Hi, we want a robotic lawn mower with its own charging station, for people with big gardens who don't want to bury a boundary wire. It should keep 5,000 m² cut twice a week, on slopes up to 35 per cent. The platform is 18 V, with four hours' mowing on a charge at an average draw of 45 W. Owners should be able to set the cut anywhere from 25 to 50 mm without turning the machine over. It lives outside all season, so IP45, and it must suit the robotic mower standard, EN 50636-2-107. In particular, the blades have to stop within two seconds of someone pressing stop or picking it up. The station must take the outdoor adapter we already buy: 21 V, 4 A, four-pin M8 plug.

We sell online only, so every weak spot comes back to us by parcel. Mower and station travel in one carton, ready assembled: together no more than 950 x 750 x 350 mm before packing, and 18 kg. The mower alone should stay under 14 kg so that one person can lift it. Owners will change blades themselves with one simple tool. It has to shrug off a 200 N shove on the nose, 150 N on the stop button, 150 N on the station when the mower docks hard, and 160 N straight back at the axle of a front wheel.

This is a premium product: cost matters, but a return costs us more than a better part. We expect to build 8,000 a year. The maker is a plastics moulder with an assembly line. They have no paint shop, and they won't run a tool with more than three side slides. Turned and pressed metal parts get bought in from their usual subcontractors.

## Design

**What the lawn asks**

I start with the area. A 240 mm cut at 0.62 m/s covers 0.24 x 0.62 x 3,600 = 536 m²/h. If overlap and turning leave three quarters of that, 5,000 m² takes about 12.5 hours, or just over three charges of four hours. Two such rounds fit easily into a week. Four hours at 45 W is 180 Wh, or 10 Ah at 18 V. I take 12 Ah, so that an ageing pack still lasts four hours: five groups in series, each of four 3 Ah cells.

The slope sizes the drive. At the 14 kg limit, 35 per cent takes 45 N, and rolling in grass perhaps another 13 N. Shared by two wheels of 108 mm radius, that is 3.1 N m each. I choose 56 mm planetary gear motors with 4 N m rated, 9 N m peak and 55 rpm.

**Two driven wheels, and a shell that gives**

Four driven wheels would climb better, but they scrub the turf in every turn, and two more motors add 2.3 kg to a mower that I estimate at 12 kg. That breaks the 14 kg limit. So two 216 mm wheels drive at the rear, and two 80 mm castors run in front, with their stems 326 mm apart.

Each wheel shaft runs in its own ball bearing, 20 mm inboard of the tread's middle, so the gearbox doesn't carry the wheel alone. A key takes the torque from the gearbox, and a 5 mm cross pin passes it to the wheel. At 9 N m the pin presses on the polypropylene hub with about 5 MPa, taken over its full width. The slot's sides are flat, so it really bears on a narrow line, and wear there is to be tested.

A rigid body with a switch behind the bumper would feel only frontal knocks. I float the whole shell on four rubber-jointed posts instead, and two magnets over three-axis Hall sensors read a bump from any side. The shell moves 14 mm before two rings inside it meet two horns on the chassis lid. Underneath is a sealed tub and lid with a foam cord between them. The castor stems turn outside that sealed room, so only their sensor leads pass its wall, through glands. When the mower is lifted, each castor drops 10 mm and its magnet leaves a Hall switch.

**Cutting grass, not roots**

A rigid bar blade needs a heavy motor and hits stones hard. Three small blades that hang on a disc fold back instead. The tips run at 31 m/s at 2,500 rpm, and the motor gives 0.22 N m, or 58 W, directly on the disc.

A skirt fixed to the chassis would have to hang below the lowest cut, and would flatten the grass at every higher setting. So the guard hangs on the motor's cup and ends 6 mm below the blades at every height. Its front is a comb of 8 mm slots with sloping skids, which ride up over a root.

A hand knob for the height would need a shaft through both the floating shell and the sealed lid. I use a stepper with a Tr8 x 2 lead screw. Its thread climbs 2 mm in a 22 mm turn, a slope of 0.09, so ordinary thread friction holds it without a brake. It gives 120 N against about 12 N of carriage weight plus the wiper's drag.

The cup slides on two 8 mm rods, with bushes 34 mm long overall. The nut pulls 55 mm behind them, so the guide would bind at a friction of 34 / (2 x 55) = 0.31. Oiled bronze stays well below that, and the rods are on the dry side. One rod's sockets leave it 0.6 mm of room sideways, so that it takes its place from the carriage before its screw is tightened.

**Hitting a small target in the dark**

Satellite positioning with corrections steers the mowing, but I can't count on it to the centimetre beside a house. Contacts on the ground would collect mud, so a tongue on the station enters a port high in the nose. The port's funnel catches the tongue's tapered nose when it is up to 13 mm off to the side and nearly 5 mm in height. To get that close, the mower follows a narrow loop of cable under the station plate, which two coils in its nose hear equally loud. Springs press on stainless strips along the tongue's sides.

**Making and joining it**

At 8,000 a year, moulding pays for every housing. With no paint shop, all colour is in the plastic: ASA for most of what stands in the sun, polypropylene for bumper, wheels and plate. Tub and lid are PC-ABS. The cup, bridge and disc are glass-filled nylon. The drive housings are glass-filled PBT, which hardly swells in the wet and keeps its bearing seat true. The tub needs the most slides, three: one for each drive collar and one for the gland holes. Bearing and bush seats are reamed after moulding, because draft would leave them tapered. Shafts and rods are turned from stainless bar; castor stems and axles are cold headed.

Most of the mower's leads end in plugs on the main board, and those to the lid have spare loops, so that the lid lifts 200 mm while plugged in. The tub is filled first: castors, drive units, battery, main board, then the cutting unit from above. Guard and disc follow from below, then lid, posts and shell. For service, the four post screws release the shell and fourteen screws the lid. A blade comes off with one 2.5 mm hex key.

The stop key has a magnet and a sensor under each end. Either channel clears a latch that cuts the drive supply and shorts the windings of the blade motor and both drive motors. Both castors hanging for 0.2 s does the same.

**Where it stands against the brief**

- **Area:** met by the working above: 25 hours' mowing a week, and 25 x 45 / 18 / 4 = 16 hours' charging or somewhat more. **Four hours:** to be tested; 18 x 12 / 45 gives 4.8 hours with a new pack, and four when it has aged to 83 per cent. Cells of 2.5 Ah would cost less, but give just four hours when new, and nothing in hand for ageing. Thick grass can take more than 45 W at the disc alone, so the average draw is to be tested.
- **Slope:** met for torque, 3.1 against 4 N m. Grip of the hard polypropylene treads on wet grass is to be tested.
- **Cut:** met, 20 to 60 mm.
- **Blade stop:** missed when someone picks the mower up by the tail. Disc and blades have an inertia of about 0.001 kg m², so 0.22 N m stops them from 262 rad/s in 1.2 s, and a lift adds the latch's 0.2 s. Shorted windings brake less as the disc slows; to be tested with the rest of the standard. When someone lifts the tail, the castors leave the ground last, so there the controller stops the disc on the tilt that it reads from an inertial sensor. But tilt can't trip below the 35 per cent that the mower has to climb, and by then the drive wheels, 360 mm behind the castor wheels, are about 120 mm up. So the posts must let the shell rise a little before it lifts the chassis, and a sensor of that rise must clear the latch; the travel, and its effect on bump sensing, are to be worked out.
- **IP45:** to be tested. One weak spot is the cup's wiper. The cup has draft, so its diameter at the lip grows by 0.8 mm from the highest cut to the lowest. Another is the blade motor's shaft, which has only the motor's own sealed bearing against a jet; if that leaks, the cup needs a lip seal there. The station's tower has no gasket, so water can reach its board, which must be potted.
- **Adapter:** met for the plug, with two 3 A pins for each pole to carry 4 A. But neither station nor mower limits the charging current, so the adapter itself must hold 4 A into a flat pack and then 21 V. The buyer has still to say whether it does; if not, the station board needs a charging stage.
- **Size:** met. The mower stands on its own plate, about 835 x 680 x 305 mm together, against 950 x 750 x 350 mm. **Mass:** estimated at 12 kg and 15 kg, to be weighed.
- **Blade change:** met, with the one hex key.
- **Nose, 200 N:** the buffers take about 112 N at 8 N/mm, and the horns the rest. At full speed the mower carries 2.3 J and the buffers absorb 0.8 J, so bumper, shell and horns take a real knock. To be tested.
- **Stop key, 150 N:** pressed in the middle, it lands on two cups of the lid at about 1.3 MPa; the lid's bending, and a press on one end, are to be tested.
- **Docking, 150 N:** the panel's two deep ribs see about 10 MPa at the upper tower screws. Lower down, the tower tips on its rear edge and pulls up at the two base screws, 81 mm in front of it, with about 210 N each. These screws and the hold of the pegs in the lawn are to be tested; only the pegs' holes are in the model yet.
- **Front wheel, 160 N:** 61 mm below the stem's bush this bends the 9.95 mm stem to 101 MPa. If the wheel strikes while the castor hangs 10 mm lower, as over a hollow, it is 160 x 71 / 96.7 = 117 MPa, little more than half the yield of soft 304. An 8 mm stem would see 230 MPa there, above that yield. The fork and the tub's tower are to be tested.
- **Slides and paint:** met, with three slides at most and every colour moulded in. **Cost:** not costed.

Two points concern the parcel. A drop would put far more than 150 N on the tongue, so the mower must be packed 45 mm behind its docked place, clear of the tongue, and blocked with foam; the plate is long enough for that. And the pack's 216 Wh is above the 100 Wh limit for simplified lithium shipping, so each carton travels as declared dangerous goods. The four hours need such a pack, so this stays open until the buyer confirms that a carrier takes these cartons, returns included.

I haven't yet drawn the rising shell and its sensor into the model below. They hold up its release.

design.py (build123d, millimetres) builds the pieces and their assembly, and ends with product, the parts list, where each made piece names the folder of its shop programs. Its other words: bodies: what moves as one, the first standing still; joins: how the copies of a body hold; joints: a tree, each at 0 in the pose drawn; stops: copies that meet at the end of a range; couples: gears, screws, belts and cables; springs: their two ends; cables: drawn only; order: each copy with the way it comes from, and how far; show: about six seconds of the product at work; bends: pressed aside as the other moves; yearly: how many are made in a year; spec: the ratings, loads, sizes and flows of such a product; drives: what moves each axis; tools: tool points with their payload; unit: two parts of one bought reducer or screw. Part 1 of 4:

FILE: design.py
"""The nose points to -y; the drive axle lies over the origin."""

import functools
import math

from build123d import *


# ---- all mouldings
WALL = 3
COVER_WALL, SHELL_WALL = 2.5, 3.5
DRAFT = 1
SEAM = 0.5  # gap between pieces of the skin
BOSS_D, PILOT_D, CLEAR_D, PILOT_DEEP = 7.6, 2.8, 4, 11.5  # for the 3.5 mm thread-forming screw
SMALL_BOSS_D, SMALL_PILOT_D, SMALL_CLEAR_D = 6.4, 2.3, 3.2  # for the 2.9 mm one
M4_CLEAR, M5_CLEAR = 4.5, 5.5
PLAY = 0.2  # of a moulded hole on a pilot or pin
BUSH_SEAT_D, BUSH_L = 11.92, 6  # reamed for an 8 x 12 x 8 bush; its length under the flange
BEARING_GRIP, BEARING_FLANGE = 0.03, 1.5  # a bearing's seat is reamed so much under size
FOAM_T, FOAM_GAP, GASKET_W = 3, 2, 5  # foam is squeezed by a third
SEAL_WASHER_T, TERMINAL_T, M3_LOCK_T, M4_LOCK_T = 1, 0.75, 0.8, 0.9
STRIP_INSERT, PORT_INSERT, INSERT_HEAD = (3, 4, 6.5, 5.5), (4, 5.6, 9, 7.1), 0.8  # headed inserts under the contacts: thread, hole, length, head; the head's thickness
BOARD_T, BOARD_CORNER = 1.6, 2

# ---- axes
PLATE_T, STUD_H = 8, 2
GROUND = PLATE_T + STUD_H  # the wheels stand here
WHEEL_R = 108
AXLE_Z = GROUND + WHEEL_R
CASTOR_X, CASTOR_Y, CASTOR_R, CASTOR_TRAIL = 163, -385, 40, 25
CASTOR_AXLE_Z = GROUND + CASTOR_R
DISC_Y = -215
CUT_LOW, CUT_HIGH = 20, 60
LIFT = CUT_HIGH - CUT_LOW

# ---- skin of the shell: stations from nose to tail, each (crispness, points from the crown down to the sill)
SKIN_LINES = (1, 4, 3, 1, 1.3, 7, 3, 1.2, 1.6, 9, 1)  # crispness of the lines along the body
SKIN = (
    (1, ((0, -497, 155), (30, -497, 155), (43, -497, 155), (58, -497, 154), (68, -497, 150), (73, -498, 140), (75, -498, 129), (77, -499, 118), (78, -500, 107), (79, -500, 95), (82, -506, 0))),
    (1, ((0, -464, 194), (45, -464, 194), (62, -465, 193), (80, -472, 187), (92, -485, 173), (98, -496, 158), (101, -501, 143), (103, -505, 128), (104, -509, 116), (105, -513, 103), (108, -519, 0))),
    (2, ((0, -444, 212), (60, -444, 212), (80, -446, 212), (106, -455, 211), (130, -472, 200), (141, -486, 181), (148, -495, 158), (152, -499, 134), (154, -501, 119), (160, -510, 110), (163, -514, 0))),
    (1.5, ((0, -434, 276), (74, -430, 272), (94, -427, 268), (123, -427, 254), (159, -450, 224), (180, -464, 197), (195, -473, 165), (200, -476, 139), (203, -477, 123), (230, -485, 117), (235, -489, 0))),
    (1, ((0, -390, 283), (116, -392, 268), (132, -392, 263), (149, -395, 252), (172, -401, 233), (192, -408, 203), (207, -415, 169), (210, -419, 149), (213, -421, 134), (249, -437, 124), (252, -439, 0))),
    (2, ((0, -340, 295), (133, -346, 263), (142, -340, 264), (156, -342, 258), (174, -346, 243), (192, -351, 214), (206, -355, 174), (209, -357, 152), (212, -359, 134), (251, -373, 129), (254, -373, 0))),
    (3, ((0, -295, 302), (97, -299, 277), (106, -291, 283), (135, -290, 277), (168, -302, 256), (192, -322, 218), (205, -322, 171), (209, -318, 131), (212, -313, 108), (253, -325, 86), (256, -325, 0))),
    (3, ((0, -266, 304), (80, -266, 283), (89, -264, 289), (127, -266, 283), (148, -272, 268), (158, -288, 167), (194, -295, 164), (203, -294, 129), (210, -290, 105), (254, -298, 87), (257, -298, 0))),
    (1, ((0, -200, 303), (80, -200, 290), (89, -200, 294), (122, -200, 287), (144, -200, 273), (156, -205, 176), (196, -210, 176), (205, -220, 139), (211, -225, 107), (256, -230, 92), (259, -230, 0))),
    (3, ((0, -135, 307), (80, -135, 295), (89, -135, 298), (117, -134, 290), (138, -132, 276), (155, -116, 191), (200, -130, 190), (208, -149, 149), (214, -170, 112), (259, -170, 98), (262, -170, 0))),
    (3.5, ((0, -85, 305), (80, -85, 295), (89, -85, 297), (112, -85, 289), (131, -88, 278), (146, -88, 263), (220, -90, 260), (251, -122, 227), (254, -148, 124), (262, -130, 96), (264, -130, 0))),
    (2, ((0, -30, 296), (78, -30, 291), (88, -30, 292), (110, -30, 287), (127, -30, 278), (139, -30, 267), (216, -34, 264), (244, -48, 251), (256, -54, 238), (265, -54, 222), (268, -54, 0))),
    (1, ((0, 45, 293), (74, 45, 289), (85, 45, 290), (108, 45, 287), (125, 45, 279), (136, 45, 269), (210, 42, 267), (238, 46, 259), (253, 48, 249), (264, 50, 238), (267, 50, 0))),
    (1.5, ((0, 100, 291), (65, 98, 288), (78, 97, 287), (100, 95, 284), (118, 95, 277), (129, 100, 269), (190, 98, 268), (216, 103, 257), (233, 107, 243), (243, 110, 226), (246, 113, 0))),
    (1, ((0, 126, 284), (58, 125, 283), (72, 124, 281), (92, 123, 277), (108, 124, 269), (122, 127, 258), (163, 127, 255), (181, 129, 244), (192, 131, 229), (198, 133, 212), (200, 138, 0))),
    (1, ((0, 134, 262), (50, 134, 261), (64, 134, 259), (82, 134, 255), (98, 135, 247), (110, 135, 238), (133, 135, 233), (144, 135, 223), (151, 136, 212), (155, 136, 198), (158, 142, 0))),
)
NOSE_FACE, TAIL_FACE = (-506, 0.06), (142, -0.03)  # the flat ends: y at the floor, and lean

# Outlines are corners (u, v) or (u, v, radius); a HALF is mirrored about x = 0.
SILL_SIDE = ((-560, -30), (-560, 50), (-411, 51), (-97, 58, 12), (-80, 130), (-54, 194, 28), (64, 212, 24), (73, 93, 5), (160, 48), (160, -30))  # lower edge and wheel arch
BUMPER_TOP = 162
BUMPER_SIDE = ((-560, -30), (-560, BUMPER_TOP), (-464, BUMPER_TOP, 12), (-443, 122), (-375, -30))
BUMPER_HEM = ((-560, -40), (-560, 57), (-487, 59, 3), (-477, 37, 10), (-424, 35, 14), (-400, 62), (-360, 62), (-360, -40))
BUMPER_SCREWS = ((50, -477), (158, -477))
BUMPER_TAB, TAB_Z, TAB_W, TAB_PILOT_DEEP = (234, -421), 106, 14, 18  # a screw at each rear corner, low enough to take a knock in line
BUMPER_SHELF_HALF = ((262, -530), (262, -396), (226, -396), (226, -432), (180, -448), (120, -457))
BUMPER_RIB, BUMPER_RIB_TOP = (161, -508.6), 86
TAIL_GAP_HALF = ((98, -30), (78, 272, 18))  # hand room under the carrying handle
PORT_WINDOW_HALF = ((96, 213, 18), (82, 266, 18))
WELL_HALF, WELL_RIM_Z = ((43, -368, 15), (48, -270, 20)), 290
WELL_FOOT = Plane((0, -320, 273), (1, 0, 0), (0, -0.12, 1))
SCOOP_SIDE = ((-254, 219, 6), (-152, 238, 10), (-146, 320), (-262, 320))  # its back wall stands upright
SCOOP_BACK = Plane((143, 0, 0), (0, 1, 0), (1, 0, 0.03))
FRONT_COVER_HALF = ((73, -231, 30), (78, -350, 80), (104, -420, 60), (170, -498), (240, -498), (240, -190), (108, -97, 50), (40, -89, 200))
FRONT_COVER_SIDE = ((-520, 200), (-400, 207, 200), (-312, 219, 8), (-294, 249, 14), (-140, 264, 14), (-100, 286), (-60, 286), (-60, 330), (-520, 330))
FRONT_COVER_SCREWS = ((58, -125, 284), (143, -428, 224))  # x, y, foot of the boss
CROWN_FIELD_HALF = ((62, -200, 35), (72, -70))
REAR_COVER_HALF, REAR_COVER_FOOT = ((72, -64, 60), (150, -82), (150, 150)), 276
REAR_COVER_SCREWS = ((92, -42, 279), (88, 56, 277))
CONSOLE_WINDOW_HALF, CONSOLE_WINDOW_FOOT = ((60, -30, 20), (60, 88, 28)), 283
CONSOLE_FIELD_HALF = ((72, -90), (70, 98, 36))
BADGE_FIELD = ((97, -38, 5), (120, -48, 4), (116, 78, 4), (95, 78, 5))
FENDER_FIELD = ((152, -78, 4), (210, -78, 16), (188, 88, 24), (143, 92, 4), (144, -30, 100))
FRONT_POST, REAR_POST = (129, -370, 255.5), (156, 24, 264)  # x, y, seat of the cap
FRONT_POCKET, REAR_POCKET = ((-15, -16, 9), (70, -19), (70, 19), (-15, 16, 9)), ((-21, -23, 18), (23, -23, 20), (23, 32, 20), (-21, 32, 18))
CAP_D, CAP_H, CAP_SINK_Z = 19, 5.5, 1.98
POST_D, POST_L, BUFFER_D, BUFFER_H, POST_FLOOR = 10, 45, 25, 20, COVER_WALL + WALL  # a buffer at each end of a post: 8 N/mm sideways in all
HORNS, HORN_D, HORN_TOP, HORN_RING_Z, FLOAT = ((0, -230), (0, -82)), 22, 289, 282, 14  # horns on the lid stop the shell after so much float
MAGNET_AT, MAGNET_Z = (62, -175), 269  # bump magnets

# ---- chassis
CHASSIS_HALF = ((80, -405, 16), (122, -290, 40), (122, 75, 25))
FLOOR_Z, SUMP_Z, SPLIT_Z, LID_TOP = 90, 82, 160, 262
KEEL_SIDE = ((-450, FLOOR_Z), (-38, FLOOR_Z, 10), (-26, SUMP_Z, 10), (100, SUMP_Z), (100, 200), (-450, 200))  # the floor clears the guard, and steps down under the gear motors
FLOOR_TOP = FLOOR_Z + WALL
FLANGE, GROOVE_W, GROOVE_H, CORD_D = 17, 4.4, 2.7, 4
LID_Z = SPLIT_Z + GROOVE_H
LID_INSET, LID_DRAFT = WALL + 0.4, 1.5
LID_SCREWS = ((71, -416), (112, -351), (133.5, -250), (133.5, -155), (133.5, -60), (133.5, 52), (55, 86.5))
OUTRIGGER = ((70, -420), (180, -402, 16), (180, -366, 16), (130, -280), (110, -290))
REAR_LUG = ((125, -4), (168, 11, 10), (168, 37, 10), (125, 44))
TOWER_FOOT = 112  # lower end of the castor towers
STEM_BUSH_D, STEM_BUSH_L, STEM_BUSH_FLANGE, STEM_BUSH_T = 12, 10, 18, 1  # plain bush 10 x 12 x 10, in which a castor turns and drops
CASTOR_SEAT_D, CASTOR_TOWER_D = STEM_BUSH_D - BEARING_GRIP, 19
LIFT_SENSOR_SIZE, LIFT_SENSOR_HOLES = (28.6, 19, 6.4), ((7.95, 11.5), (-7.95, 11.5))  # a flange-mounted Hall switch; its holes from the sensing point
GLAND_X, GLAND_Z, GLAND_HOLE = 45, 125, 12.2  # M12 glands for the lift sensors' leads
LID_RIBS, LID_RIB_H = (-265, -215, -110, -55), 10
LANES = {"left sensor": (62, 3), "right sensor": (-62, 3), "navigation": (34, 4), "plus": (90, 2.5), "minus": (96, 2.5)}  # leads that lie in notches of these ribs: x, diameter
COLLAR_X, COLLAR_D, COLLAR_SLIDE = 134, 65, 44  # face that carries a drive unit; half width of the flat round it
COLLAR_SCREWS = ((19, 35), (19, -35), (-19, 35), (-19, -35))
SWITCH_AT, SWITCH_Z, SWITCH_PANEL, SWITCH_HOLE, SWITCH_DEEP = (0, 44), 90, 2.4, 23, 25  # main switch, sunk in the floor under the tail
VENT_AT = (60, -82)
BATTERY_SIZE, BATTERY_Y, PAD_SIZE, PAD_X = (190, 72, 42), -85, (20, 50, FOAM_T), 76
TRAY_Z = FLOOR_TOP + BATTERY_SIZE[2] + FOAM_GAP
TRAY_SCREWS = ((104, BATTERY_Y - 28), (104, BATTERY_Y + 28))
MAIN_BOARD_SIZE, MAIN_BOARD_HOLES, MAIN_BOARD_Z = (190, 100), ((90, -45), (90, 45), (-90, -45), (-90, 45), (0, -45), (0, 45)), TRAY_Z + 12
SENSOR_BOARD_SIZE, SENSOR_BOARD_HOLES, SENSOR_BOARD_Z, SENSOR_PLUG = (40, 24), ((-15, 0), (15, 0)), LID_TOP - WALL - 5, (0, -7)
HOMING_BOARD_SIZE, HOMING_BOARD_HOLES, HOMING_BOARD_Y, HOMING_BOARD_Z = (110, 40), ((-32, 0), (32, 0)), -355, FLOOR_TOP + 9
HOMING_COIL_X, HOMING_PLUG, LIFT_PLUG = 46, (0, 14), (18, -14)
NAVIGATION_BOARD_SIZE, NAVIGATION_BOARD_HOLES, NAVIGATION_BOARD_Z = (100, 100), ((44, -20), (-44, -20), (44, 44), (-44, 44)), LID_TOP - WALL - 9  # its upper side is the antenna's ground plane
NAVIGATION_PLUGS = {"main": (34, -42), "antenna": (18, 12), "aerial": (-23, -34)}
AERIAL_AT, AERIAL_SIZE = (-55, -240), (70, 15, 0.3)
MAIN_PLUGS = {"battery": (86, -3), "switch": (86, 24), "thermistor": (86, -20), "charge": (75, -43), "left": (41, 38), "right": (-44, 38), "cutter": (-51, -38), "height": (-20, -42), "console": (0, 30),
              "left sensor": (34, -43), "right sensor": (-80, 0), "navigation": (16, -43), "homing": (53, -43)}

# ---- drive units and wheels: z runs outward along the axle, from the mower's middle
GEAR_D, GEAR_L, GEAR_MOTOR_D, GEAR_MOTOR_L, GEAR_PILOT, GEAR_PCD = 56, 61.5, 52, 40, (32, 4), 44  # the face of a 56 mm planetary gearbox
GEAR_SHAFT = (12, 32)  # diameter, length
KEY_W, KEY_L, KEY_X, KEY_SUNK, KEYWAY_R = 4, 16, 149, 2.5, 7.8  # parallel key DIN 6885 A 4 x 4 x 16
HOUSING_T, HOUSING_PAD, HOUSING_RING_D, WHEEL_BEARING_X, HOUSING_END = 4, 7, 58, 172, 189.5
WHEEL_SEAT_D = 24 - BEARING_GRIP  # for an F6901 and a 12 x 24 x 7 seal
SHAFT_D, SHAFT_HEAD_D, SHAFT_STEP_D, SHAFT_START, SHAFT_SET_X = 12, 22, 15, 139.5, 161
PIN_D, PIN_L, PIN_X = 5, 40, 197.5  # the cross pin that drives the wheel
HUB_IN, HUB_OUT, WHEEL_FACE = 194, 218, 224
TREAD_IN, TREAD_OUT, LUG_H, LUGS = 178, 212, 5, 30
SPOKES, SPOKE_R, SPOKE_TURN = 5, 88, -5
TRIM_SCREW_R, HUB_CAP_D, HUB_CAP_X, TRIM_BORE_D = 26, 64, 235, 36
TRIM_FLOOR, BEAD_R, BEAD, HOOK_ARC = WHEEL_FACE + COVER_WALL, 30, 0.6, 24  # the cap snaps over three hooks of the trim

# ---- castors
STEM_D, CASTOR_AXLE_D, STEM_FOOT, STEM_COLLAR_D, CLIP_D, CLIP_T, CLIP_GROOVE = 10, 8, 90, 14, 7, 0.9, 1  # the clip suits shafts of 8 to 11
STEM_RUN_D, CASTOR_DROP, STEM_MAGNET_D = STEM_D - 0.05, 10, 6  # a castor drops so far when the mower is lifted
STEM_SEAT = TOWER_FOOT - STEM_BUSH_T
STEM_COLLAR_Z = STEM_SEAT - 4
STEM_GROOVE_Z = SPLIT_Z + STEM_BUSH_T + CASTOR_DROP
STEM_TOP = STEM_GROOVE_Z + 6
LIFT_SENSOR_Z = STEM_TOP + 1.5  # about 45 mT on the ground, under 4 when the castor hangs
CROWN_Z, FORK_GAP, FORK_T, CASTOR_W = 97, 33, 3.5, 28
FORK_HEM = ((-22, 84), (-12, 84, 8), (CASTOR_TRAIL - 8, CASTOR_AXLE_Z - 11, 9), (CASTOR_TRAIL + 11, CASTOR_AXLE_Z - 11, 9), (CASTOR_TRAIL + 12, 92, 3), (46, 92))
AXLE_HALF = FORK_GAP / 2 + FORK_T + 0.7

# ---- cutting unit, in its highest place
BLADE_Z = GROUND + CUT_HIGH
BLADE_L, BLADE_W, BLADE_T, BLADE_EYE, BLADE_HOLE_D, BLADE_BEVEL, BLADE_R = 35, 18, 0.61, 9, 6.3, 20, 94
DISC_D, DISC_Z = 208, BLADE_Z + 2
DISC_HUB_Z, DISC_HUB_D, DISC_HUB_T, DISC_HUB_TOP, DISC_HUB_NECK_D, DISC_SPIGOT_D, DISC_PCD, DISC_SET_Z = DISC_Z + WALL, 44, 6, 99, 20, 16, 32, 93
CUP_Z, CUP_D, CUP_FLOOR, CUP_TOP, CUP_RING_D = 100, 70, 3.5, 166, 48
CUT_MOTOR_D, CUT_MOTOR_L, CUT_PILOT, CUT_PCD, CUT_SHAFT = 57, 62, (25, 2), 38, (8, 22, 3, 16)  # the shaft: diameter, length, distance of the flat from the axis, its length
CUT_SHAFT_TAP = 10  # M4 in its end
ROD_X, ROD_D, ROD_FOOT, BRIDGE_Z, PILLAR_Y = 54, 8, FLOOR_TOP, 192, 66  # the bridge stands on the two rods, and on two pillars of the tub behind them
ROD_SOCKETS = (ROD_D + PLAY, ROD_D + 0.6)  # the right rod takes its place from the carriage before its screw is tightened
BARREL_Z, BARREL_L = 148, 30
SCREW_Y, LEAD_SCREW_L, STEPPER_PITCH, NUT_PCD = 55, 100, 31, 16  # the lead screw stands so far behind the disc's axis; NEMA 17 face
GUARD_D, GUARD_BORE, GUARD_TOP, GUARD_FOOT, GUARD_SCREW_R = 262, DISC_HUB_D + 2, FLOOR_Z - 3, BLADE_Z - 6, 28
COMB_SLOTS, COMB_STEP, COMB_W, COMB_H = 24, 6, 8, 17  # slots in the guard's front: how many, degrees apart, width, height
VISOR, SKID_ROOT, SKID_TIP = 26, 2.6, 2.1  # a skid slopes from each tooth's foot up to a visor that stands out so far; its thickness
WIPER_Z, WIPER_D, WIPER_H = 105, 78, 7

# ---- port, antenna and console
PORT_Z, PORT_DEEP, PORT_HALF, PORT_SLOT_Y, PORT_SCREW_X = 240, 28, ((64, -19.5, 13), (64, 19.5, 13)), -3, 54.5
THROAT_Z, THROAT_SIZE, MOUTH_SIZE = 19, (70.6, 17), (88, 21)  # the funnel that centres the mower on the tongue
SPRING_T, SPRING_W, SPRING_EYE, SPRING_HOLE_D, SPRING_FLATS, SPRING_BENDS, SPRING_BEND_R = 0.3, 9, 8.8, 4.1, (25.2, 9.6, 4.5), (82, 46), 2  # charging spring; its leg lies along the tongue, whose nose wedges it open
SPRING_FREE = 11  # its leg leans in so many degrees more when free, and presses with 3 N
CONTACT_STUD_L, CONTACT_NECK_D, CONTACT_AF, CONTACT_HEX_L, CONTACT_TAP_DEEP, CONTACT_DRILL_DEEP = 7.5, 7, 11, 8, 7.5, 9  # the post that leads the current through the lid's wall
PORT_SEAL_T, PORT_SEAL_GAP = 1.5, 1.2  # its rubber washer is squeezed by a fifth
ANTENNA_Y, ANTENNA_TOP, ANTENNA_SCREW_X, ANTENNA_SIZE, HOOD_SIZE = -320, 283, 21.5, (35, 35, 12), (62, 50)
CONSOLE_HALF, CONSOLE_TOP = ((46, -26, 10), (44, 68, 8)), 278
CONSOLE_SCREWS, DRY_HALF = ((36, -14), (36, 26)), (CONSOLE_HALF[0], (44.7, 37, 4))  # the sealed room under the keypad
KEYPAD_Y, KEYPAD_SIZE, KEYPAD_TOP, KEYPAD_SLOT = 4, (42, 15), 292, (14, 3)
STOP_Y, STOP_SIZE, STOP_TOP, STOP_COLLAR_Z, STOP_TRAVEL = 52, (68, 20), 292, 282, 4
STOP_SPRING_X, STOP_MAGNET_X = 11, 26  # a magnet under each end, so that the key trips wherever it is pressed
STOP_SPRING_D, STOP_WIRE, STOP_SPRING_FREE = 8, 0.7, 40
CONSOLE_BOARD_SIZE, CONSOLE_BOARD_Y, CONSOLE_BOARD_HOLES, CONSOLE_BOARD_Z = (60, 46), 38, ((-17, 10), (17, 10)), LID_TOP - WALL - 2.5  # it hangs dry under the lid
CONSOLE_PLUG, KEYPAD_PLUG = (0, 3), (0, 19)

# ---- station
PLATE_HALF = ((60, -641, 300), (150, -623, 50), (339, -430, 110), (341, 191, 190))
PLATE_WALL, RIM_W, RIM_H = 4, 32, 2.5
PLINTH_HALF = ((60, -641, 300), (128, -627, 20), (128, -545, 10))
PEG_HOLES, PEG_D = ((154, -558), (245, 89)), 17
STUD_TRACK, STUD_ROWS, STUD_ROW_PITCH, STUD_PITCH, STUD_D = ((165, -536), (289, -408, 150), (289, 90, 135), (110, 90)), 9, 16, 18, 5.5
GUSSET = ((82, -539, 7), (122, -539, 7), (104, -434, 8), (82, -434, 8))
LOOP_X, LOOP_END, LOOP_BEND, LOOP_HOLE_Y, LOOP_D = 29, 135, 25, -572, 3  # the homing loop under the plate
TOWER_LINES = (1, 2.5, 4, 1)
TOWER = (  # stations from the foot up the back and over the top
    (1, ((0, -646, -10), (70, -641, -10), (126, -626, -10), (134, -460, -10))),
    (2, ((0, -637, 20), (68, -632, 20), (111, -619, 20), (116, -460, 20))),
    (6, ((0, -632, 80), (64, -627, 80), (106, -614, 80), (110, -460, 80))),
    (5, ((0, -622, 100), (62, -618, 100), (101, -610, 100), (105, -460, 100))),
    (7, ((0, -596, 200), (60, -593, 199), (89, -590, 186), (94, -460, 172))),
    (1.5, ((0, -506, 250), (56, -505, 248), (78, -500, 233), (84, -460, 208))),
    (1, ((0, -460, 256), (57, -460, 254), (77, -460, 241), (81, -460, 222))),
)
PANEL_Y, HEAD_Y = -540, -470
TOWER_SIDE = ((-700, PLATE_T - 0.4), (PANEL_Y, PLATE_T + 1.1), (PANEL_Y, 172, 25), (HEAD_Y, 222, 10), (HEAD_Y, 300), (-700, 300))
TOWER_SCREWS = ((88, 40, -606), (76, 150, -584))  # x, z, y of the boss's end
LENS_HALF = ((58, 110, 28), (64, 203, 8))
TOP_FIELD_HALF, TOP_FRAME_HALF = ((38, 212, 4), (35, 243, 16)), ((63, -600), (55, -482, 14))  # from the front; in plan
LABEL_HALF = ((27, 38, 2), (27, 57, 2))
CABLE_SLOT = ((61, 21), (75, 21), (75, 32), (66, 32), (66, 53), (75, 53), (75, 62), (61, 62))
TONGUE_Z, TONGUE_ROOT_SIZE, TONGUE_SHOULDER = 237, (84, 18), -431
TONGUE_SIZE, TONGUE_TIP, TONGUE_NOSE, NOSE_ANGLE = (68, 13), -402, 6, 30
STRIP_T, STRIP_W, STRIP_TAB, STRIP_SCREW_X, STRIP_SEAT_Y = 0.61, 8, 18, 48, HEAD_Y - 12  # charging strip
PANEL_RIB_X, PANEL_RIB_DEEP = 60, 44
LUG_X, LUG_Z, LUG_Y = TOWER_SCREWS[0][0], 23, PANEL_Y - 16
JACK_X, JACK_Y, JACK_Z, JACK_L, JACK_D = 68, -620.5, 26.5, 12, 10  # sealed M8 supply socket behind the slot
JACK_HOLE, BAFFLE_W, BAFFLE_TOP = JACK_D + PLAY, 18, 64  # its wall stands behind the whole slot and keeps the rain out
STATION_BOARD_SIZE, STATION_BOARD_HOLES, STATION_BOARD_Z, STATION_BOARD_Y = (60, 110), ((24, -48), (-24, -48), (24, 48), (-24, 48)), 102, PANEL_Y - 12
STATION_PLUG, STATION_TERMINAL, LOOP_PLUG = (0, 46), (8, -47), (23, -28)

CUT, KEEP, ASIDE = Mode.SUBTRACT, Mode.INTERSECT, Mode.PRIVATE
FRONT, SIDE = Plane.XZ, Plane.YZ  # a height over FRONT is -y, over SIDE it is x


# ---- sketches and features that many pieces share
def mirrored(half):
    """The corners of a half outline, and those across x = 0."""
    return [*half, *((-x, *rest) for x, *rest in reversed(half))]


def pairs(spots):
    """Each place, and its twin across x = 0."""
    return [(side * x, *rest) for x, *rest in spots for side in (1, -1)]


def circle_of(radius, count, start=0):
    return [(radius * math.cos(a), radius * math.sin(a)) for a in (math.radians(start + k * 360 / count) for k in range(count))]


def oblong(width, length, radius=0, x=0, y=0):
    return [(x + i * width / 2, y + j * length / 2, radius) for i, j in ((-1, -1), (1, -1), (1, 1), (-1, 1))]


def legs(points, k):
    """The directions into and out of the corner k."""
    return (points[k] - points[k - 1]).normalized(), (points[(k + 1) % len(points)] - points[k]).normalized()


def grown(corners, grow):
    """The corners moved outward by grow, as (u, v, radius)."""
    points = [Vector(*c[:2]) for c in corners]
    sense = math.copysign(1, sum(p.cross(q).Z for p, q in zip(points, points[1:] + points[:1])))
    moved = []
    for k, corner in enumerate(corners):
        into, out = legs(points, k)
        tip = points[k] + (into + out).cross(Vector(0, 0, sense)) * (grow / (1 + into.dot(out)))
        rounded = len(corner) > 2 and corner[2]
        moved.append((tip.X, tip.Y, max(corner[2] + grow * math.copysign(1, sense * into.cross(out).Z), 0.3) if rounded else 0))
    return moved


def outline(corners, plane=Plane.XY, grow=0):
    """A sketch through the corners, rounded by their radii and moved outward by grow."""
    corners = grown(corners, grow)
    points = [Vector(u, v) for u, v, _ in corners]
    bends = []
    for k, (tip, (_, _, radius)) in enumerate(zip(points, corners)):
        into, out = legs(points, k)
        half = math.radians(into.get_angle(out)) / 2
        bends.append((tip - into * radius * math.tan(half), tip + (out - into).normalized() * radius * (1 / math.cos(half) - 1), tip + out * radius * math.tan(half)) if radius else (tip,))
    edges = []
    for bend, following in zip(bends, bends[1:] + bends[:1]):
        if len(bend) > 1:
            edges.append(Edge.make_three_point_arc(*bend))
        edges.append(Edge.make_line(bend[-1], following[0]))
    return plane * Face(Wire(edges))


def drafted(corners, start, end, grow=0, draft=DRAFT, plane=Plane.XY, mode=Mode.ADD):
    """The outline, extruded from start to end; it narrows on the way by the draft angle."""
    sketch = outline(corners, plane.offset(start), grow)
    if not draft:
        return extrude(sketch, end - start, dir=plane.z_dir, mode=mode)
    return loft([sketch, outline(corners, plane.offset(end), grow - abs(end - start) * math.tan(math.radians(draft)))], ruled=True, mode=mode)


def rounds(spots, start, end, d, draft=0, plane=Plane.XY, mode=Mode.ADD):
    """A boss or a hole at each spot, d across at start and narrowing toward end."""
    way, length = plane.z_dir * math.copysign(1, end - start), abs(end - start)
    seats = [Plane(plane.from_local_coords((u, v, start)), plane.x_dir, way) for u, v, *_ in spots]
    tip = d / 2 - length * math.tan(math.radians(draft))
    return add([Solid.make_cone(d / 2, tip, length, seat) if draft else Solid.make_cylinder(d / 2, length, seat) for seat in seats], mode=mode)


def revolved(profile, mode=Mode.ADD):
    """A profile of (radius, z), turned about the z axis."""
    return revolve(outline(profile, Plane.XZ), Axis.Z, mode=mode)


def hexagon(across, start, end):
    with BuildSketch(Plane.XY.offset(start), mode=ASIDE) as section:
        RegularPolygon(across / 2, 6, major_radius=False)
    return extrude(section.sketch, end - start)


def rib(a, b, root, tip, thick=2.2, mode=Mode.ADD):
    """A rib from a to b in plan, thick at the height root and drafted toward the height tip."""
    a, b = Vector(a), Vector(b)
    return drafted(oblong((b - a).length, thick), root, tip, draft=0.6, plane=Plane((a + b) / 2, b - a, (0, 0, 1)), mode=mode)


def tubes(spots, start, end, bore, outside, draft=DRAFT):
    """A ring wall at each spot, to be added or cut; it thickens from start to end."""
    return rounds(spots, start, end, outside, -draft, mode=ASIDE) - rounds(spots, start, end, bore, draft, mode=ASIDE)


def net_of(stations, inset):
    """Both sides of a skin's net, moved inward by inset."""
    net = [[Vector(p) for p in mirrored(half[1:])[len(half) - 1:] + list(half)] for _, half in stations]
    normals = [[(b[j + 1] - a[j]).cross(b[j] - a[j + 1]).normalized() for j in range(len(a) - 1)] for a, b in zip(net, net[1:])]
    for i, row in enumerate(net):
        for j, point in enumerate(row):
            near = [n for strip in normals[max(i - 1, 0):i + 1] for n in strip[max(j - 1, 0):j + 1]]
            total = sum(near, Vector())
            row[j] = point - total * (inset * len(near) / total.dot(total))
    return net


def conics(points, crispness):
    """A conic round each inner point, from the middle of one leg to the middle of the next: (poles, weights)."""
    joints = [points[0], *((a + b) / 2 for a, b in zip(points[1:-2], points[2:-1])), points[-1]]
    return [([joints[k], points[k + 1], joints[k + 1]], [1, crispness[k + 1], 1]) for k in range(len(points) - 2)]


def surface(net, stations, lines):
    """The conic patches over a net, and their four borders: first station, last station, one side, the other."""
    along, across = [c for c, _ in stations], lines[:0:-1] + lines
    patches = []
    for strip in zip(*(conics(row, across) for row in net)):
        for trio in zip(*(conics([poles[k] for poles, _ in strip], along) for k in range(3))):
            patches.append(Face.make_bezier_surface([poles for poles, _ in trio], [[u * v for v in trio[0][1]] for u in strip[0][1]]))
    borders = [conics(net[k], across) for k in (0, -1)] + [conics([row[k] for row in net], along) for k in (0, -1)]
    return patches, [[Edge.make_bezier(*poles, weights=weights) for poles, weights in border] for border in borders]


@functools.cache
def skin(inset=0):
    """The mower's whole outer body as one solid, or what lies inset under it."""
    net = net_of(SKIN, inset)
    for row in net:
        row[0].Z = row[-1].Z = -10 - inset
    for row, (y, lean), way in ((net[0], NOSE_FACE, 1), (net[-1], TAIL_FACE, -1)):
        for point in row:
            point.Y = y + way * inset + lean * point.Z
    patches, (nose, tail, right, left) = surface(net, SKIN, SKIN_LINES)
    sills = [Edge.make_line(row[0], row[-1]) for row in (net[0], net[-1])]
    return Solid(Shell(patches + [Face(Wire(edges)) for edges in (nose + sills[:1], tail + sills[1:], right + left + sills)]))


@functools.cache
def tower_skin(inset=0):
    """The station tower's outer body, or what lies inset under it."""
    net = net_of(TOWER, inset)
    for point in net[0]:
        point.Z = -10 - inset
    for point in net[-1] + [row[k] for row in net for k in (0, -1)]:
        point.Y = HEAD_Y + 10 + inset
    patches, (foot, head, right, left) = surface(net, TOWER, TOWER_LINES)
    sill = [Edge.make_line(net[0][0], net[0][-1])]
    return Solid(Shell(patches + [Face(Wire(foot + sill)), Face(Wire(head + right + left + sill))]))


# ---- the floating shell. Each sculpted moulding is its outside less its room.
RECESS = COVER_WALL + 0.3  # the front cover lies flush in the shell


def front_field(grow=0):
    """All that the front cover takes of the skin."""
    with BuildPart() as field:
        drafted(mirrored(FRONT_COVER_HALF), 185, 320, grow - 1.5, -DRAFT)
        drafted(FRONT_COVER_SIDE, -260, 260, grow, 0, SIDE, KEEP)
    return field.part


def post_pockets(post, corners, turn, sunk=0, grow=0):
    """Cuts the flat-bottomed pocket round a pair of post caps."""
    for side in (1, -1):
        seat = Plane((side * post[0], post[1], post[2]), (side * math.cos(math.radians(turn)), math.sin(math.radians(turn)), 0), (0, 0, 1))
        drafted([(u, side * v, *r) for u, v, *r in corners], -sunk, 32, grow, -14, seat, CUT)


def scoops(grow=0):
    """Cuts the scoop under each side of the front cover."""
    scoop = drafted(SCOOP_SIDE, -grow, 25, grow / 2, -40, SCOOP_BACK, ASIDE)
    add([scoop, scoop.mirror(SIDE)], mode=CUT)


def sensor_well(grow=0, lower=0):
    """Cuts the funnel round the antenna."""
    funnel = drafted(mirrored(WELL_HALF), WELL_RIM_Z + 15, 255, grow + 4, 15, mode=ASIDE)
    add(funnel.split(WELL_FOOT.offset(-lower)), mode=CUT)


def port_window():
    return drafted(mirrored(PORT_WINDOW_HALF), 398, 600, -1, -DRAFT, FRONT, ASIDE)


def shell_outside():
    with BuildPart() as outside:
        add(skin())
        add(front_field(SEAM) - skin(RECESS), mode=CUT)
        scoops()
        sensor_well(lower=1)
        add([drafted(corners, 245, 280, draft=-3, mode=ASIDE) - skin(0.6) for corners in (FENDER_FIELD, mirrored(FENDER_FIELD)[5:])], mode=CUT)
        post_pockets(FRONT_POST, FRONT_POCKET, -50, COVER_WALL, 2.2)
        post_pockets(REAR_POST, REAR_POCKET, 0)
        for x, y, foot in FRONT_COVER_SCREWS + REAR_COVER_SCREWS:  # cups for the covers' bosses
            rounds(pairs([(x, y)]), foot, foot + 45, BOSS_D + 1.2, -DRAFT, mode=CUT)
        drafted(mirrored(CONSOLE_WINDOW_HALF), 280, 310, COVER_WALL + 2, -3, mode=CUT)
    return outside.part


def shell_room():
    with BuildPart() as room:
        add(skin(SHELL_WALL))
        add(front_field(SEAM + WALL) - skin(RECESS + WALL), mode=CUT)
        scoops(WALL)
        sensor_well(WALL)
        post_pockets(FRONT_POST, FRONT_POCKET, -50, COVER_WALL + WALL, 4.5)
        post_pockets(REAR_POST, REAR_POCKET, 0, WALL, 2.3)
        for x, y, foot in FRONT_COVER_SCREWS + REAR_COVER_SCREWS:
            rounds(pairs([(x, y)]), foot - WALL, foot + 45, BOSS_D + 6, -DRAFT, mode=CUT)
            rounds(pairs([(x, y)]), foot - WALL - 1, foot + 1, CLEAR_D)
        rounds(pairs([REAR_POST]), REAR_POST[2] - POST_FLOOR, REAR_POST[2] - 1, CAP_D - 1, -DRAFT, mode=CUT)
        for x, y, seat in (FRONT_POST, REAR_POST):
            rounds(pairs([(x, y)]), seat - POST_FLOOR - 1, seat + 1, 6.4)
        add(tubes(HORNS, HORN_RING_Z, 310, HORN_D + 2 * FLOAT + 1, HORN_D + 2 * FLOAT + 6, 0.6), mode=CUT)
        rounds(pairs([BUMPER_TAB]), TAB_Z, 135, BOSS_D, -0.6, mode=CUT)
        for x, y in pairs([BUMPER_TAB]):  # two ribs tie each of these bosses to the side wall
            for aft in (0, 20):
                rib((x, y), (x + math.copysign(18, x), y + aft), 135, TAB_Z + 1, 2.6, CUT)
        rounds(pairs([BUMPER_TAB]), TAB_Z - 1, TAB_Z + TAB_PILOT_DEEP, PILOT_D + 0.1, 0.6)
        drafted(SILL_SIDE, -300, 300, draft=0, plane=SIDE)
        drafted(BUMPER_SIDE, -301, 301, SEAM, 0, SIDE)
        drafted(mirrored(TAIL_GAP_HALF), -100, -170, draft=0, plane=FRONT)
        rounds(pairs(BUMPER_SCREWS), BUMPER_TOP, 205, BOSS_D, -0.6, mode=CUT)
        for spot, deep in zip(BUMPER_SCREWS, (PILOT_DEEP, PILOT_DEEP + 5)):
            rounds(pairs([spot]), BUMPER_TOP - 1, BUMPER_TOP + deep, PILOT_D + 0.1, 0.6)
        rounds(pairs([MAGNET_AT]), MAGNET_Z, 305, 14, -DRAFT, mode=CUT)
        rounds(pairs([MAGNET_AT]), MAGNET_Z - 1, MAGNET_Z + 3, 10.2)
        rounds(pairs([MAGNET_AT]), MAGNET_Z, 288, 8.6, 0.6)
    return room.part


def make_body_shell():
    with BuildPart() as shell:
        add(shell_outside())
        add(shell_room(), mode=CUT)
        add(port_window(), mode=CUT)
    return shell.part


def front_cover_outside():
    with BuildPart() as outside:
        add(skin())
        add(drafted(mirrored(CROWN_FIELD_HALF), 280, 315, draft=-3, mode=ASIDE) - skin(0.6), mode=CUT)
        post_pockets(FRONT_POST, FRONT_POCKET, -50)
    return outside.part


def front_cover_room():
    with BuildPart() as room:
        add(skin(COVER_WALL))
        post_pockets(FRONT_POST, FRONT_POCKET, -50, COVER_WALL, 1.9)
        for x, y, foot in FRONT_COVER_SCREWS:
            rounds(pairs([(x, y)]), foot, foot + 40, BOSS_D, -0.6, mode=CUT)
            rounds(pairs([(x, y)]), foot - 1, foot + PILOT_DEEP, PILOT_D)
        rounds(pairs([FRONT_POST]), FRONT_POST[2] - COVER_WALL - 1, FRONT_POST[2] + 1, 6.4)
    return room.part


def make_front_cover():
    with BuildPart() as cover:
        add(front_cover_outside())
        add(front_field(), mode=KEEP)
        add(front_cover_room(), mode=CUT)
    return cover.part


def rear_field():
    return drafted(mirrored(REAR_COVER_HALF), REAR_COVER_FOOT, 320, draft=-DRAFT, mode=ASIDE)


def rear_cover_outside():
    with BuildPart() as outside:
        add(skin(-RECESS))
        fields = [drafted(corners, 270, 310, draft=-3, mode=ASIDE) for corners in (mirrored(CONSOLE_FIELD_HALF), BADGE_FIELD, mirrored(BADGE_FIELD)[4:])]
        add([field - skin(0.6 - RECESS) for field in fields], mode=CUT)
        drafted(mirrored(CONSOLE_WINDOW_HALF), CONSOLE_WINDOW_FOOT - 1, 310, -2, -8, mode=CUT)
    return outside.part


def rear_cover_room():
    with BuildPart() as room:
        add(skin(COVER_WALL - RECESS))
        drafted(mirrored(CONSOLE_WINDOW_HALF), CONSOLE_WINDOW_FOOT, 310, COVER_WALL - 2, -8, mode=CUT)  # the collar, which is the handle's grip at the rear
        for x, y, foot in REAR_COVER_SCREWS:
            rounds(pairs([(x, y)]), foot, foot + 30, BOSS_D, -0.6, mode=CUT)
            rounds(pairs([(x, y)]), foot - 1, foot + PILOT_DEEP, PILOT_D)
    return room.part


def make_rear_cover():
    with BuildPart() as cover:
        add(rear_cover_outside())
        add(rear_field(), mode=KEEP)
        add(rear_cover_room(), mode=CUT)
    return cover.part


def bumper_outside():
    with BuildPart() as outside:
        add(skin())
        drafted(BUMPER_SIDE, -300, 300, draft=0, plane=SIDE, mode=KEEP)
        rounds(pairs([BUMPER_RIB]), BUMPER_RIB_TOP, 0, 3.2, -2)
        for x, y in pairs([BUMPER_TAB]):
            drafted(oblong(TAB_W, 26, 4, x, y - 6), TAB_Z, 0, draft=-DRAFT)
    return outside.part


def bumper_room():
    with BuildPart() as room:
        add(skin(SHELL_WALL))
        shelf = drafted(mirrored(BUMPER_SHELF_HALF), TAB_Z - SHELL_WALL, BUMPER_TOP + 5, draft=-DRAFT, mode=ASIDE)  # it carries a knock to the shell's bosses, and runs on down the seam to the tabs
        add(shelf - drafted(BUMPER_SIDE, -300, 300, -SHELL_WALL, 0, SIDE, ASIDE), mode=CUT)
        rounds(pairs(BUMPER_SCREWS), BUMPER_TOP - SHELL_WALL - 1, BUMPER_TOP + 1, CLEAR_D)
        rounds(pairs([BUMPER_TAB]), TAB_Z - SHELL_WALL - 1, TAB_Z + 1, CLEAR_D)
        drafted(BUMPER_HEM, -300, 300, draft=0, plane=SIDE)
    return room.part


def make_bumper():
    with BuildPart() as bumper:
        add(bumper_outside())
        add(bumper_room(), mode=CUT)
    return bumper.part


def make_post_cap():
    """Spreads the post screw's load; the countersunk head lies flush in it."""
    with BuildPart() as cap:
        revolved([(3.2, 0), (5.6, 0), (5.9, 1.8), (7.5, 1.8), (7.7, 0), (CAP_D / 2, 0), (CAP_D / 2 - 0.2, CAP_H - 0.6, 1.2), (6.72, CAP_H), (3.2, CAP_SINK_Z)])
    return cap.part


# ---- drive wheels
def web_x(radius):
    """The dished outer face of a wheel."""
    return WHEEL_FACE - (radius - 37) * 0.19


def make_drive_wheel():
    drum = WHEEL_R - LUG_H
    with BuildPart() as wheel:
        revolved([(0, HUB_OUT), (20.5, HUB_OUT), (21, WHEEL_FACE), (37, WHEEL_FACE), (drum - 3, TREAD_OUT), (WHEEL_R - 0.5, TREAD_OUT, 1.5), (WHEEL_R - 0.5, TREAD_OUT - 3), (drum, TREAD_OUT - 3), (drum - 0.4, TREAD_IN),
                  (drum - 3.4, TREAD_IN), (drum - 3.9, TREAD_OUT - 3.3, 2), (37, WHEEL_FACE - 3.5), (24.2, WHEEL_FACE - 3.5), (23.7, HUB_OUT - 3.5), (9.6, HUB_OUT - 3.5), (9.3, HUB_IN), (0, HUB_IN)])
        lug = loft([outline(oblong(2 * h, w, 0, drum), Plane.XY.offset(z)) for z, h, w in ((TREAD_OUT - 2, LUG_H, 4.2), (TREAD_IN, LUG_H - 0.4, 3.4))], ruled=True, mode=ASIDE).split(SIDE.offset(drum - 1.5))
        spoke = loft([outline(oblong(drum - 10, w, 0, drum / 2 + 3), Plane.XY.offset(z)) for z, w in ((WHEEL_FACE, 2.5), (HUB_IN + 1, 1.9))], ruled=True, mode=ASIDE)
        spoke &= revolved([(0, HUB_IN), (drum, HUB_IN), (drum, TREAD_OUT - 2), (37, WHEEL_FACE - 2), (22.5, WHEEL_FACE - 2), (22.5, HUB_OUT - 2), (0, HUB_OUT - 2)], ASIDE)
        with PolarLocations(0, LUGS):
            add(lug)
        with PolarLocations(0, 6, start_angle=30):
            add(spoke)
        rounds(circle_of(TRIM_SCREW_R, 3), WHEEL_FACE - 1, WHEEL_FACE - 14, BOSS_D + 0.3, 0.6)
        rounds(circle_of(TRIM_SCREW_R, 3), WHEEL_FACE, WHEEL_FACE - PILOT_DEEP, PILOT_D, mode=CUT)
        drafted(oblong(PIN_D + 5.4, PIN_L + 6, 3), HUB_OUT - 2, HUB_IN, draft=0.6)  # wings with the slot for the cross pin
        drafted(oblong(PIN_D + PLAY + 0.1, PIN_L + 1), HUB_IN, PIN_X + PIN_D / 2, draft=0.6, mode=CUT)
        for side in (1, -1):
            drafted(oblong(PIN_D + 0.1, 11, 0, 0, side * (PIN_L / 2 - 5.1)), PIN_X, HUB_OUT - 3.5, draft=0.6, mode=CUT)
        rounds([(0, 0)], HUB_IN, HUB_OUT, SHAFT_D + PLAY, mode=CUT)
        rounds([(0, 0)], HUB_IN, HUB_IN + 0.6, SHAFT_D + PLAY + 1, 45, mode=CUT)
    return wheel.part


def hooks(profile, arc=HOOK_ARC, mode=Mode.ADD):
    """A profile of (radius, z), turned through an arc between each two screws of the trim."""
    add([revolve(outline(profile, Plane.XZ.rotated((0, 0, turn - arc / 2))), Axis.Z, arc, mode=ASIDE) for turn in (60, 180, 300)], mode=mode)


def make_wheel_trim():
    """Five channelled spokes round the ring that takes the hub cap."""
    star = []
    for k in range(SPOKES):
        for radius, angle, corner in ((42, -36, 14), (SPOKE_R + 1.5, -10, 7), (SPOKE_R + 1.5, 10, 7)):
            star.append((*circle_of(radius, 1, SPOKE_TURN + k * 360 / SPOKES + angle)[0], corner))
    far, ring, arm = SPOKE_R + 5, HUB_CAP_D / 2 + 0.4, BEAD_R - 0.1
    with BuildPart() as trim:
        drafted(star, web_x(far), HUB_CAP_X, draft=3)
        channels = drafted(star, web_x(far), HUB_CAP_X, -4.2, -2, mode=ASIDE)
        add(channels & revolved([(ring + 3.6, TRIM_FLOOR), (37.5, TRIM_FLOOR), (far, web_x(far) + 2.7), (far, HUB_CAP_X + 1), (ring + 2.6, HUB_CAP_X + 1)], ASIDE), mode=CUT)
        revolved([(TRIM_BORE_D / 2, WHEEL_FACE), (37.5, WHEEL_FACE), (far, web_x(far) + 0.3), (far, web_x(far) + 8), (ring + 3, HUB_CAP_X - 1, 1), (ring + 0.2, HUB_CAP_X - 1), (ring, TRIM_FLOOR),
                  (TRIM_BORE_D / 2, TRIM_FLOOR)], KEEP)
        hooks([(arm, WHEEL_FACE), (arm + 1.6, WHEEL_FACE), (arm + 1.4, TRIM_FLOOR), (arm, TRIM_FLOOR)], HOOK_ARC + 4, CUT)  # windows for the steel under the barbs
        hooks([(arm - 1.5, TRIM_FLOOR), (arm, TRIM_FLOOR), (arm, TRIM_FLOOR + 3), (arm + BEAD, TRIM_FLOOR + 3.5), (arm - 0.4, TRIM_FLOOR + 5.6), (arm - 1.3, TRIM_FLOOR + 5.6)])
        rounds(circle_of(TRIM_SCREW_R, 3), WHEEL_FACE, TRIM_FLOOR, CLEAR_D, mode=CUT)
        drafted(oblong(7, 5, 0, ring + 1), TRIM_FLOOR - 1, HUB_CAP_X, draft=-DRAFT, plane=Plane.XY.rotated((0, 0, SPOKE_TURN + 2 * 360 / SPOKES)), mode=CUT)  # a screwdriver lifts the cap here
    return trim.part


def make_hub_cap():
    """The bead inside its rim snaps 0.5 under the trim's hooks, and lets go over a ramp when it is levered."""
    rim, inside = HUB_CAP_D / 2, BEAD_R + BEAD
    with BuildPart() as cap:
        revolved([(0, HUB_CAP_X + 1), (12, HUB_CAP_X + 1, 60), (rim - 0.1, HUB_CAP_X - 0.2, 1.5), (rim, TRIM_FLOOR), (inside + 0.1, TRIM_FLOOR), (BEAD_R, TRIM_FLOOR + 1.9), (BEAD_R, TRIM_FLOOR + 2.95),
                  (inside, TRIM_FLOOR + 3.45), (inside - 0.1, HUB_CAP_X - 2.2), (12, HUB_CAP_X - 1), (0, HUB_CAP_X - 1)])
    return cap.part


# ---- station
def stud_spots():
    spots = []
    for row in range(STUD_ROWS):
        track = outline([*STUD_TRACK, (-40, -400)], grow=-row * STUD_ROW_PITCH).outer_wire()
        count = round(track.length / STUD_PITCH)
        spots += [(p.X, p.Y) for p in track.positions([k / count for k in range(count)]) if p.X > 130 and p.Y > -528 and (p.X > 150 or p.Y < -400 or p.Y > -60)]
    return spots


WHEEL_SEATS = ((TREAD_OUT - 14, 0), (CASTOR_X, CASTOR_Y + CASTOR_TRAIL))  # a flat pad under each docked wheel

def make_station_plate():
    plan, under = mirrored(PLATE_HALF), PLATE_T - PLATE_WALL
    slope = math.degrees(math.atan(RIM_W / (PLATE_T - RIM_H)))
    with BuildPart() as plate:
        drafted(plan, 0, RIM_H, draft=0)
        drafted(plan, RIM_H, PLATE_T, 0, slope)
        for inset in (9, 18, 27):  # grooves round the sides and the ramp
            floor = RIM_H + inset * (PLATE_T - RIM_H) / RIM_W - 1.1
            groove = drafted(plan, floor, PLATE_T + 1, 1.2 - inset, 0, mode=ASIDE) - drafted(plan, floor - 1, PLATE_T + 2, -1.2 - inset, 0, mode=ASIDE)
            add(groove.split(FRONT.offset(330), Keep.BOTTOM), mode=CUT)
        track = mirrored(STUD_TRACK[:3])
        border = drafted(track, PLATE_T - 0.5, PLATE_T + 1, 7.6, 0, mode=ASIDE) - drafted(track, PLATE_T - 1, PLATE_T + 2, 6.4, 0, mode=ASIDE)  # the line round the studs
        add(border.split(FRONT.offset(330), Keep.BOTTOM), mode=CUT)
        drafted(mirrored(PLINTH_HALF), RIM_H - 1, PLATE_T, -0.6, 10)
        gusset_top = Plane((0, PANEL_Y, 34), (1, 0, 0), (0, 0.2, 1))
        gussets = [GUSSET, mirrored(GUSSET)[4:]]
        add([drafted(g, PLATE_T - 1, 40, draft=10, mode=ASIDE).split(gusset_top, Keep.BOTTOM) for g in gussets])
        drafted(plan, 0, under, -4, slope, mode=CUT)  # hollow and ribbed underneath
        drafted(mirrored(PLINTH_HALF), 0, under, -4, 10, mode=CUT)
        field = outline(plan, grow=-RIM_W - 5)
        lines = [Edge.make_line((x, -700), (x, 300)) for x in range(-290, 291, 58)] + [Edge.make_line((-400, y), (400, y)) for y in range(-588, 160, 58)]
        add([rib(line @ 0, line @ 1, under + 0.5, 0, 2.1, ASIDE) for line in ((line & field).edge() for line in lines)])
        loop = mirrored([(LOOP_X, -700), (LOOP_X, LOOP_END, LOOP_BEND)])  # the loop's cable is pressed into notches of the ribs, and comes up inside the tower
        add(drafted(loop, 0, under, LOOP_D / 2 + 0.1, mode=ASIDE).split(FRONT.offset(-LOOP_HOLE_Y), Keep.BOTTOM) - drafted(loop, 0, under, -LOOP_D / 2 - 0.1, -DRAFT, mode=ASIDE), mode=CUT)
        for x in (LOOP_X, -LOOP_X):
            drafted(oblong(8, 20, 3, x, LOOP_HOLE_Y), under, PLATE_T, draft=-DRAFT, mode=CUT)
        rounds(pairs(PEG_HOLES), under + 0.5, 0, PEG_D + 6, 2)
        add([drafted(g, -1, 40, -PLATE_WALL + 1.6, 10, mode=ASIDE).split(gusset_top.offset(-PLATE_WALL), Keep.BOTTOM) for g in gussets], mode=CUT)
        rounds(pairs(PEG_HOLES), PLATE_T + 1, -1, PEG_D, 3, mode=CUT)
        for x in (LUG_X, -LUG_X):  # lugs that carry the tower's panel
            drafted(oblong(26, 3.3, 0, x, LUG_Y - 1.5), PLATE_T - 1, LUG_Z + 7, draft=0.6)
            for cheek in (-11, 11):
                rib((x + cheek, LUG_Y - 2), (x + cheek, LUG_Y - 14), PLATE_T - 1, LUG_Z + 3)
        rounds(pairs([(LUG_X, LUG_Z)]), -LUG_Y - 1, -LUG_Y + 4, CLEAR_D, plane=FRONT, mode=CUT)
        drafted(oblong(BAFFLE_W, 3.4, 0, JACK_X, JACK_Y + 1.5), PLATE_T - 1, BAFFLE_TOP, draft=0.6)
        rib((JACK_X, JACK_Y + 2), (JACK_X, JACK_Y + 16), PLATE_T - 1, JACK_Z - 9)
        rounds([(JACK_X, JACK_Z)], 1 - JACK_Y, -4 - JACK_Y, JACK_HOLE, plane=FRONT, mode=CUT)
        for x, y in pairs(WHEEL_SEATS):
            drafted(oblong(28, 10, 3, x, y), PLATE_T, GROUND, draft=20)
        free = [(x, y) for x, y in stud_spots() if all(abs(x - u) > 18 or abs(y - v) > 9 for u, v in WHEEL_SEATS)]
        rounds(pairs(free), PLATE_T, GROUND, STUD_D, 30)
    return plate.part


def lens_recess(grow=0):
    return drafted(mirrored(LENS_HALF), 570, 640, grow - 5, -7, FRONT, ASIDE)


def tower_outside():
    with BuildPart() as outside:
        add(tower_skin())
        add(lens_recess() - tower_skin(5), mode=CUT)
        add(drafted(mirrored(TOP_FRAME_HALF), 200, 262, draft=0, mode=ASIDE) - tower_skin(0.4), mode=CUT)
        add(drafted(mirrored(TOP_FIELD_HALF), 490, 620, -1, -DRAFT, FRONT, ASIDE) - tower_skin(1), mode=CUT)
        add(drafted(mirrored(LABEL_HALF), 600, 650, -1, -3, FRONT, ASIDE) - tower_skin(1.4), mode=CUT)
        add([drafted(oblong(300, 1.2, 0, 0, z), start, 650, draft=0, plane=FRONT, mode=ASIDE) - tower_skin(0.6) for z, start in ((19, 608), (65, -PANEL_Y - 2))], mode=CUT)  # the seams round the foot
        drafted(CABLE_SLOT, 612, 650, -0.2, -DRAFT, FRONT, CUT)
    return outside.part


def tower_room():
    with BuildPart() as room:
        add(tower_skin(WALL))
        add(lens_recess(WALL) - tower_skin(5 + WALL), mode=CUT)
        add(drafted(oblong(60, 50, 10, 0, 152), 570, 640, draft=DRAFT, plane=FRONT, mode=ASIDE) & tower_skin(4))  # the lamp shines through here
        for x, z, end in TOWER_SCREWS:
            rounds(pairs([(x, z)]), -end, 640, BOSS_D + 0.6, -0.6, FRONT, CUT)
            for side in (1, -1):  # a gusset braces each boss
                drafted(oblong(1.8, 32, 0, side * x, z), 0.5 - end, 640, draft=-0.6, plane=FRONT, mode=CUT)
            rounds(pairs([(x, z)]), -end - 1, -end + PILOT_DEEP, PILOT_D, plane=FRONT)
    return room.part


def tower_field(grow=0):
    return drafted(TOWER_SIDE, -200, 200, grow, 0, SIDE, ASIDE)


def make_station_tower():
    with BuildPart() as tower:
        add(tower_outside())
        add(tower_field(), mode=KEEP)
        add(tower_room(), mode=CUT)
    return tower.part


def lens_outside():
    with BuildPart() as outside:
        add(tower_skin(2))
        drafted(mirrored(LENS_HALF), 580, 630, -8, 0.6, FRONT, KEEP)
    return outside.part


def make_station_lens():
    with BuildPart() as lens:
        add(lens_outside())
        add(tower_skin(4.9), mode=CUT)
    return lens.part


def tongue(grow=0, mode=Mode.ADD, root=-HEAD_Y):
    """A broad root that hides the strips, and a blade with a tapered nose."""
    (w, h), shoulder, taper = TONGUE_SIZE, -TONGUE_SHOULDER - grow, 2 * TONGUE_NOSE * math.tan(math.radians(NOSE_ANGLE))
    sections = ((shoulder + 1, w, h), (TONGUE_NOSE - TONGUE_TIP, w - 0.5, h - 0.5), (-TONGUE_TIP - grow, w - 0.5 - taper, h - 3))
    add(loft([outline(oblong(u, v, 2.6, 0, TONGUE_Z), FRONT.offset(at), grow) for at, u, v in sections], ruled=True, mode=ASIDE), mode=mode)
    drafted(oblong(*TONGUE_ROOT_SIZE, 4, 0, TONGUE_Z), root, shoulder, grow, DRAFT, FRONT, mode)


def panel_ribs():
    """They carry a push on the tongue down through the wells of the tower's screws to the plate's lugs."""
    (low_x, low_z, _), (high_x, high_z, _) = TOWER_SCREWS
    foot, head = PANEL_Y + 4, HEAD_Y + 4
    run = ((LUG_X, foot, LUG_Z), (low_x, foot, low_z), (high_x, foot, high_z), (high_x - 4, foot, TOWER_SIDE[2][1]), (PANEL_RIB_X, head, TOWER_SIDE[3][1]), (PANEL_RIB_X, head, 260))
    with BuildPart() as ribs:
        for way in (1, -1):
            for k, (a, b) in enumerate(zip(run, run[1:])):
                depth = PANEL_RIB_DEEP if k else foot - LUG_Y - 0.5
                ends = [[(way * x + side * (1.5 - deep / 90), y - deep, z) for side, (x, y, z) in ((1, a), (1, b), (-1, b), (-1, a))] for deep in (0, depth)]
                loft([Face(Wire.make_polygon(end)) for end in ends], ruled=True)
        add(tower_field(-1), mode=KEEP)
        add(tower_skin(WALL + 1.5), mode=KEEP)
    return ribs.part


def make_station_panel():
    """Closes the tower toward the mower, and carries the charging tongue and the board"""
    inside = -PANEL_Y + WALL
    with BuildPart() as panel:
        add(tower_skin(WALL + 0.3))
        add(tower_field() - tower_field().moved(Pos(0, -WALL, 0)).fuse(tower_field(-WALL).split(Plane.XY.offset(100))), mode=KEEP)
        split(bisect_by=Plane.XY.offset(PLATE_T + 1.2))
        tongue(root=-HEAD_Y + 1)
        add(panel_ribs())
        tongue(-2.2, CUT, -HEAD_Y + WALL + 1)
        for x, z, end in TOWER_SCREWS:  # wells for the tower's screws
            rounds(pairs([(x, z)]), inside - 1, -end, 15.4, 0.6, FRONT)
            rounds(pairs([(x, z)]), -PANEL_Y - 1, -end - WALL, 10.4, 0.6, FRONT, CUT)
            rounds(pairs([(x, z)]), -end - WALL - 1, -end, CLEAR_D, plane=FRONT, mode=CUT)
        rounds(pairs([(LUG_X, LUG_Z)]), -LUG_Y, inside - 1, BOSS_D + 1, -0.6, FRONT)
        rounds(pairs([(LUG_X, LUG_Z)]), -LUG_Y, inside, PILOT_D + 0.1, 0.6, FRONT, CUT)
        board_spots, strip_spots, seat = [(x, STATION_BOARD_Z + z) for x, z in STATION_BOARD_HOLES], pairs([(STRIP_SCREW_X, TONGUE_Z)]), STRIP_SEAT_Y + INSERT_HEAD
        rounds(board_spots, -STATION_BOARD_Y, -STATION_BOARD_Y - 10, SMALL_BOSS_D, -0.6, FRONT)
        rounds(board_spots, -STATION_BOARD_Y, -STATION_BOARD_Y - 9.6, SMALL_PILOT_D, plane=FRONT, mode=CUT)
        rounds(strip_spots, -seat, -seat - 9.2, 8, -0.6, FRONT)
        rounds(strip_spots, -seat, -seat - 7.5, STRIP_INSERT[1], 0.6, FRONT, CUT)
        for x in (1, -1):  # slots for the strips
            drafted(oblong(4, STRIP_W + 0.6, 0, x * (TONGUE_SIZE[0] / 2 + 2), TONGUE_Z), -TONGUE_SHOULDER, WALL - TONGUE_SHOULDER, draft=0, plane=FRONT, mode=CUT)
    return panel.part


# ---- chassis
POST_FOOT = {post: post[2] - POST_FLOOR - POST_L - 2 * BUFFER_H for post in (FRONT_POST, REAR_POST)}
ROD_SPOTS = pairs([(ROD_X, DISC_Y)])
PILLARS = pairs([(ROD_X, DISC_Y + PILLAR_Y)])
LIFT_SENSOR_SCREWS = [(x + u, y + v) for x, y in pairs([(CASTOR_X, CASTOR_Y)]) for u, v in LIFT_SENSOR_HOLES]
HOMING_SCREWS = [(x, HOMING_BOARD_Y + y) for x, y in HOMING_BOARD_HOLES]
TUB_LEAN = math.radians(DRAFT)
GLAND_SEAT = Plane((0, CHASSIS_HALF[0][1] + (SPLIT_Z - GLAND_Z) * math.tan(TUB_LEAN), GLAND_Z), (1, 0, 0), (0, -math.cos(TUB_LEAN), -math.sin(TUB_LEAN)))
GLANDS = pairs([(GLAND_X, 0)])
COLLAR_SPOTS = [(y, AXLE_Z + z) for z, y in COLLAR_SCREWS]
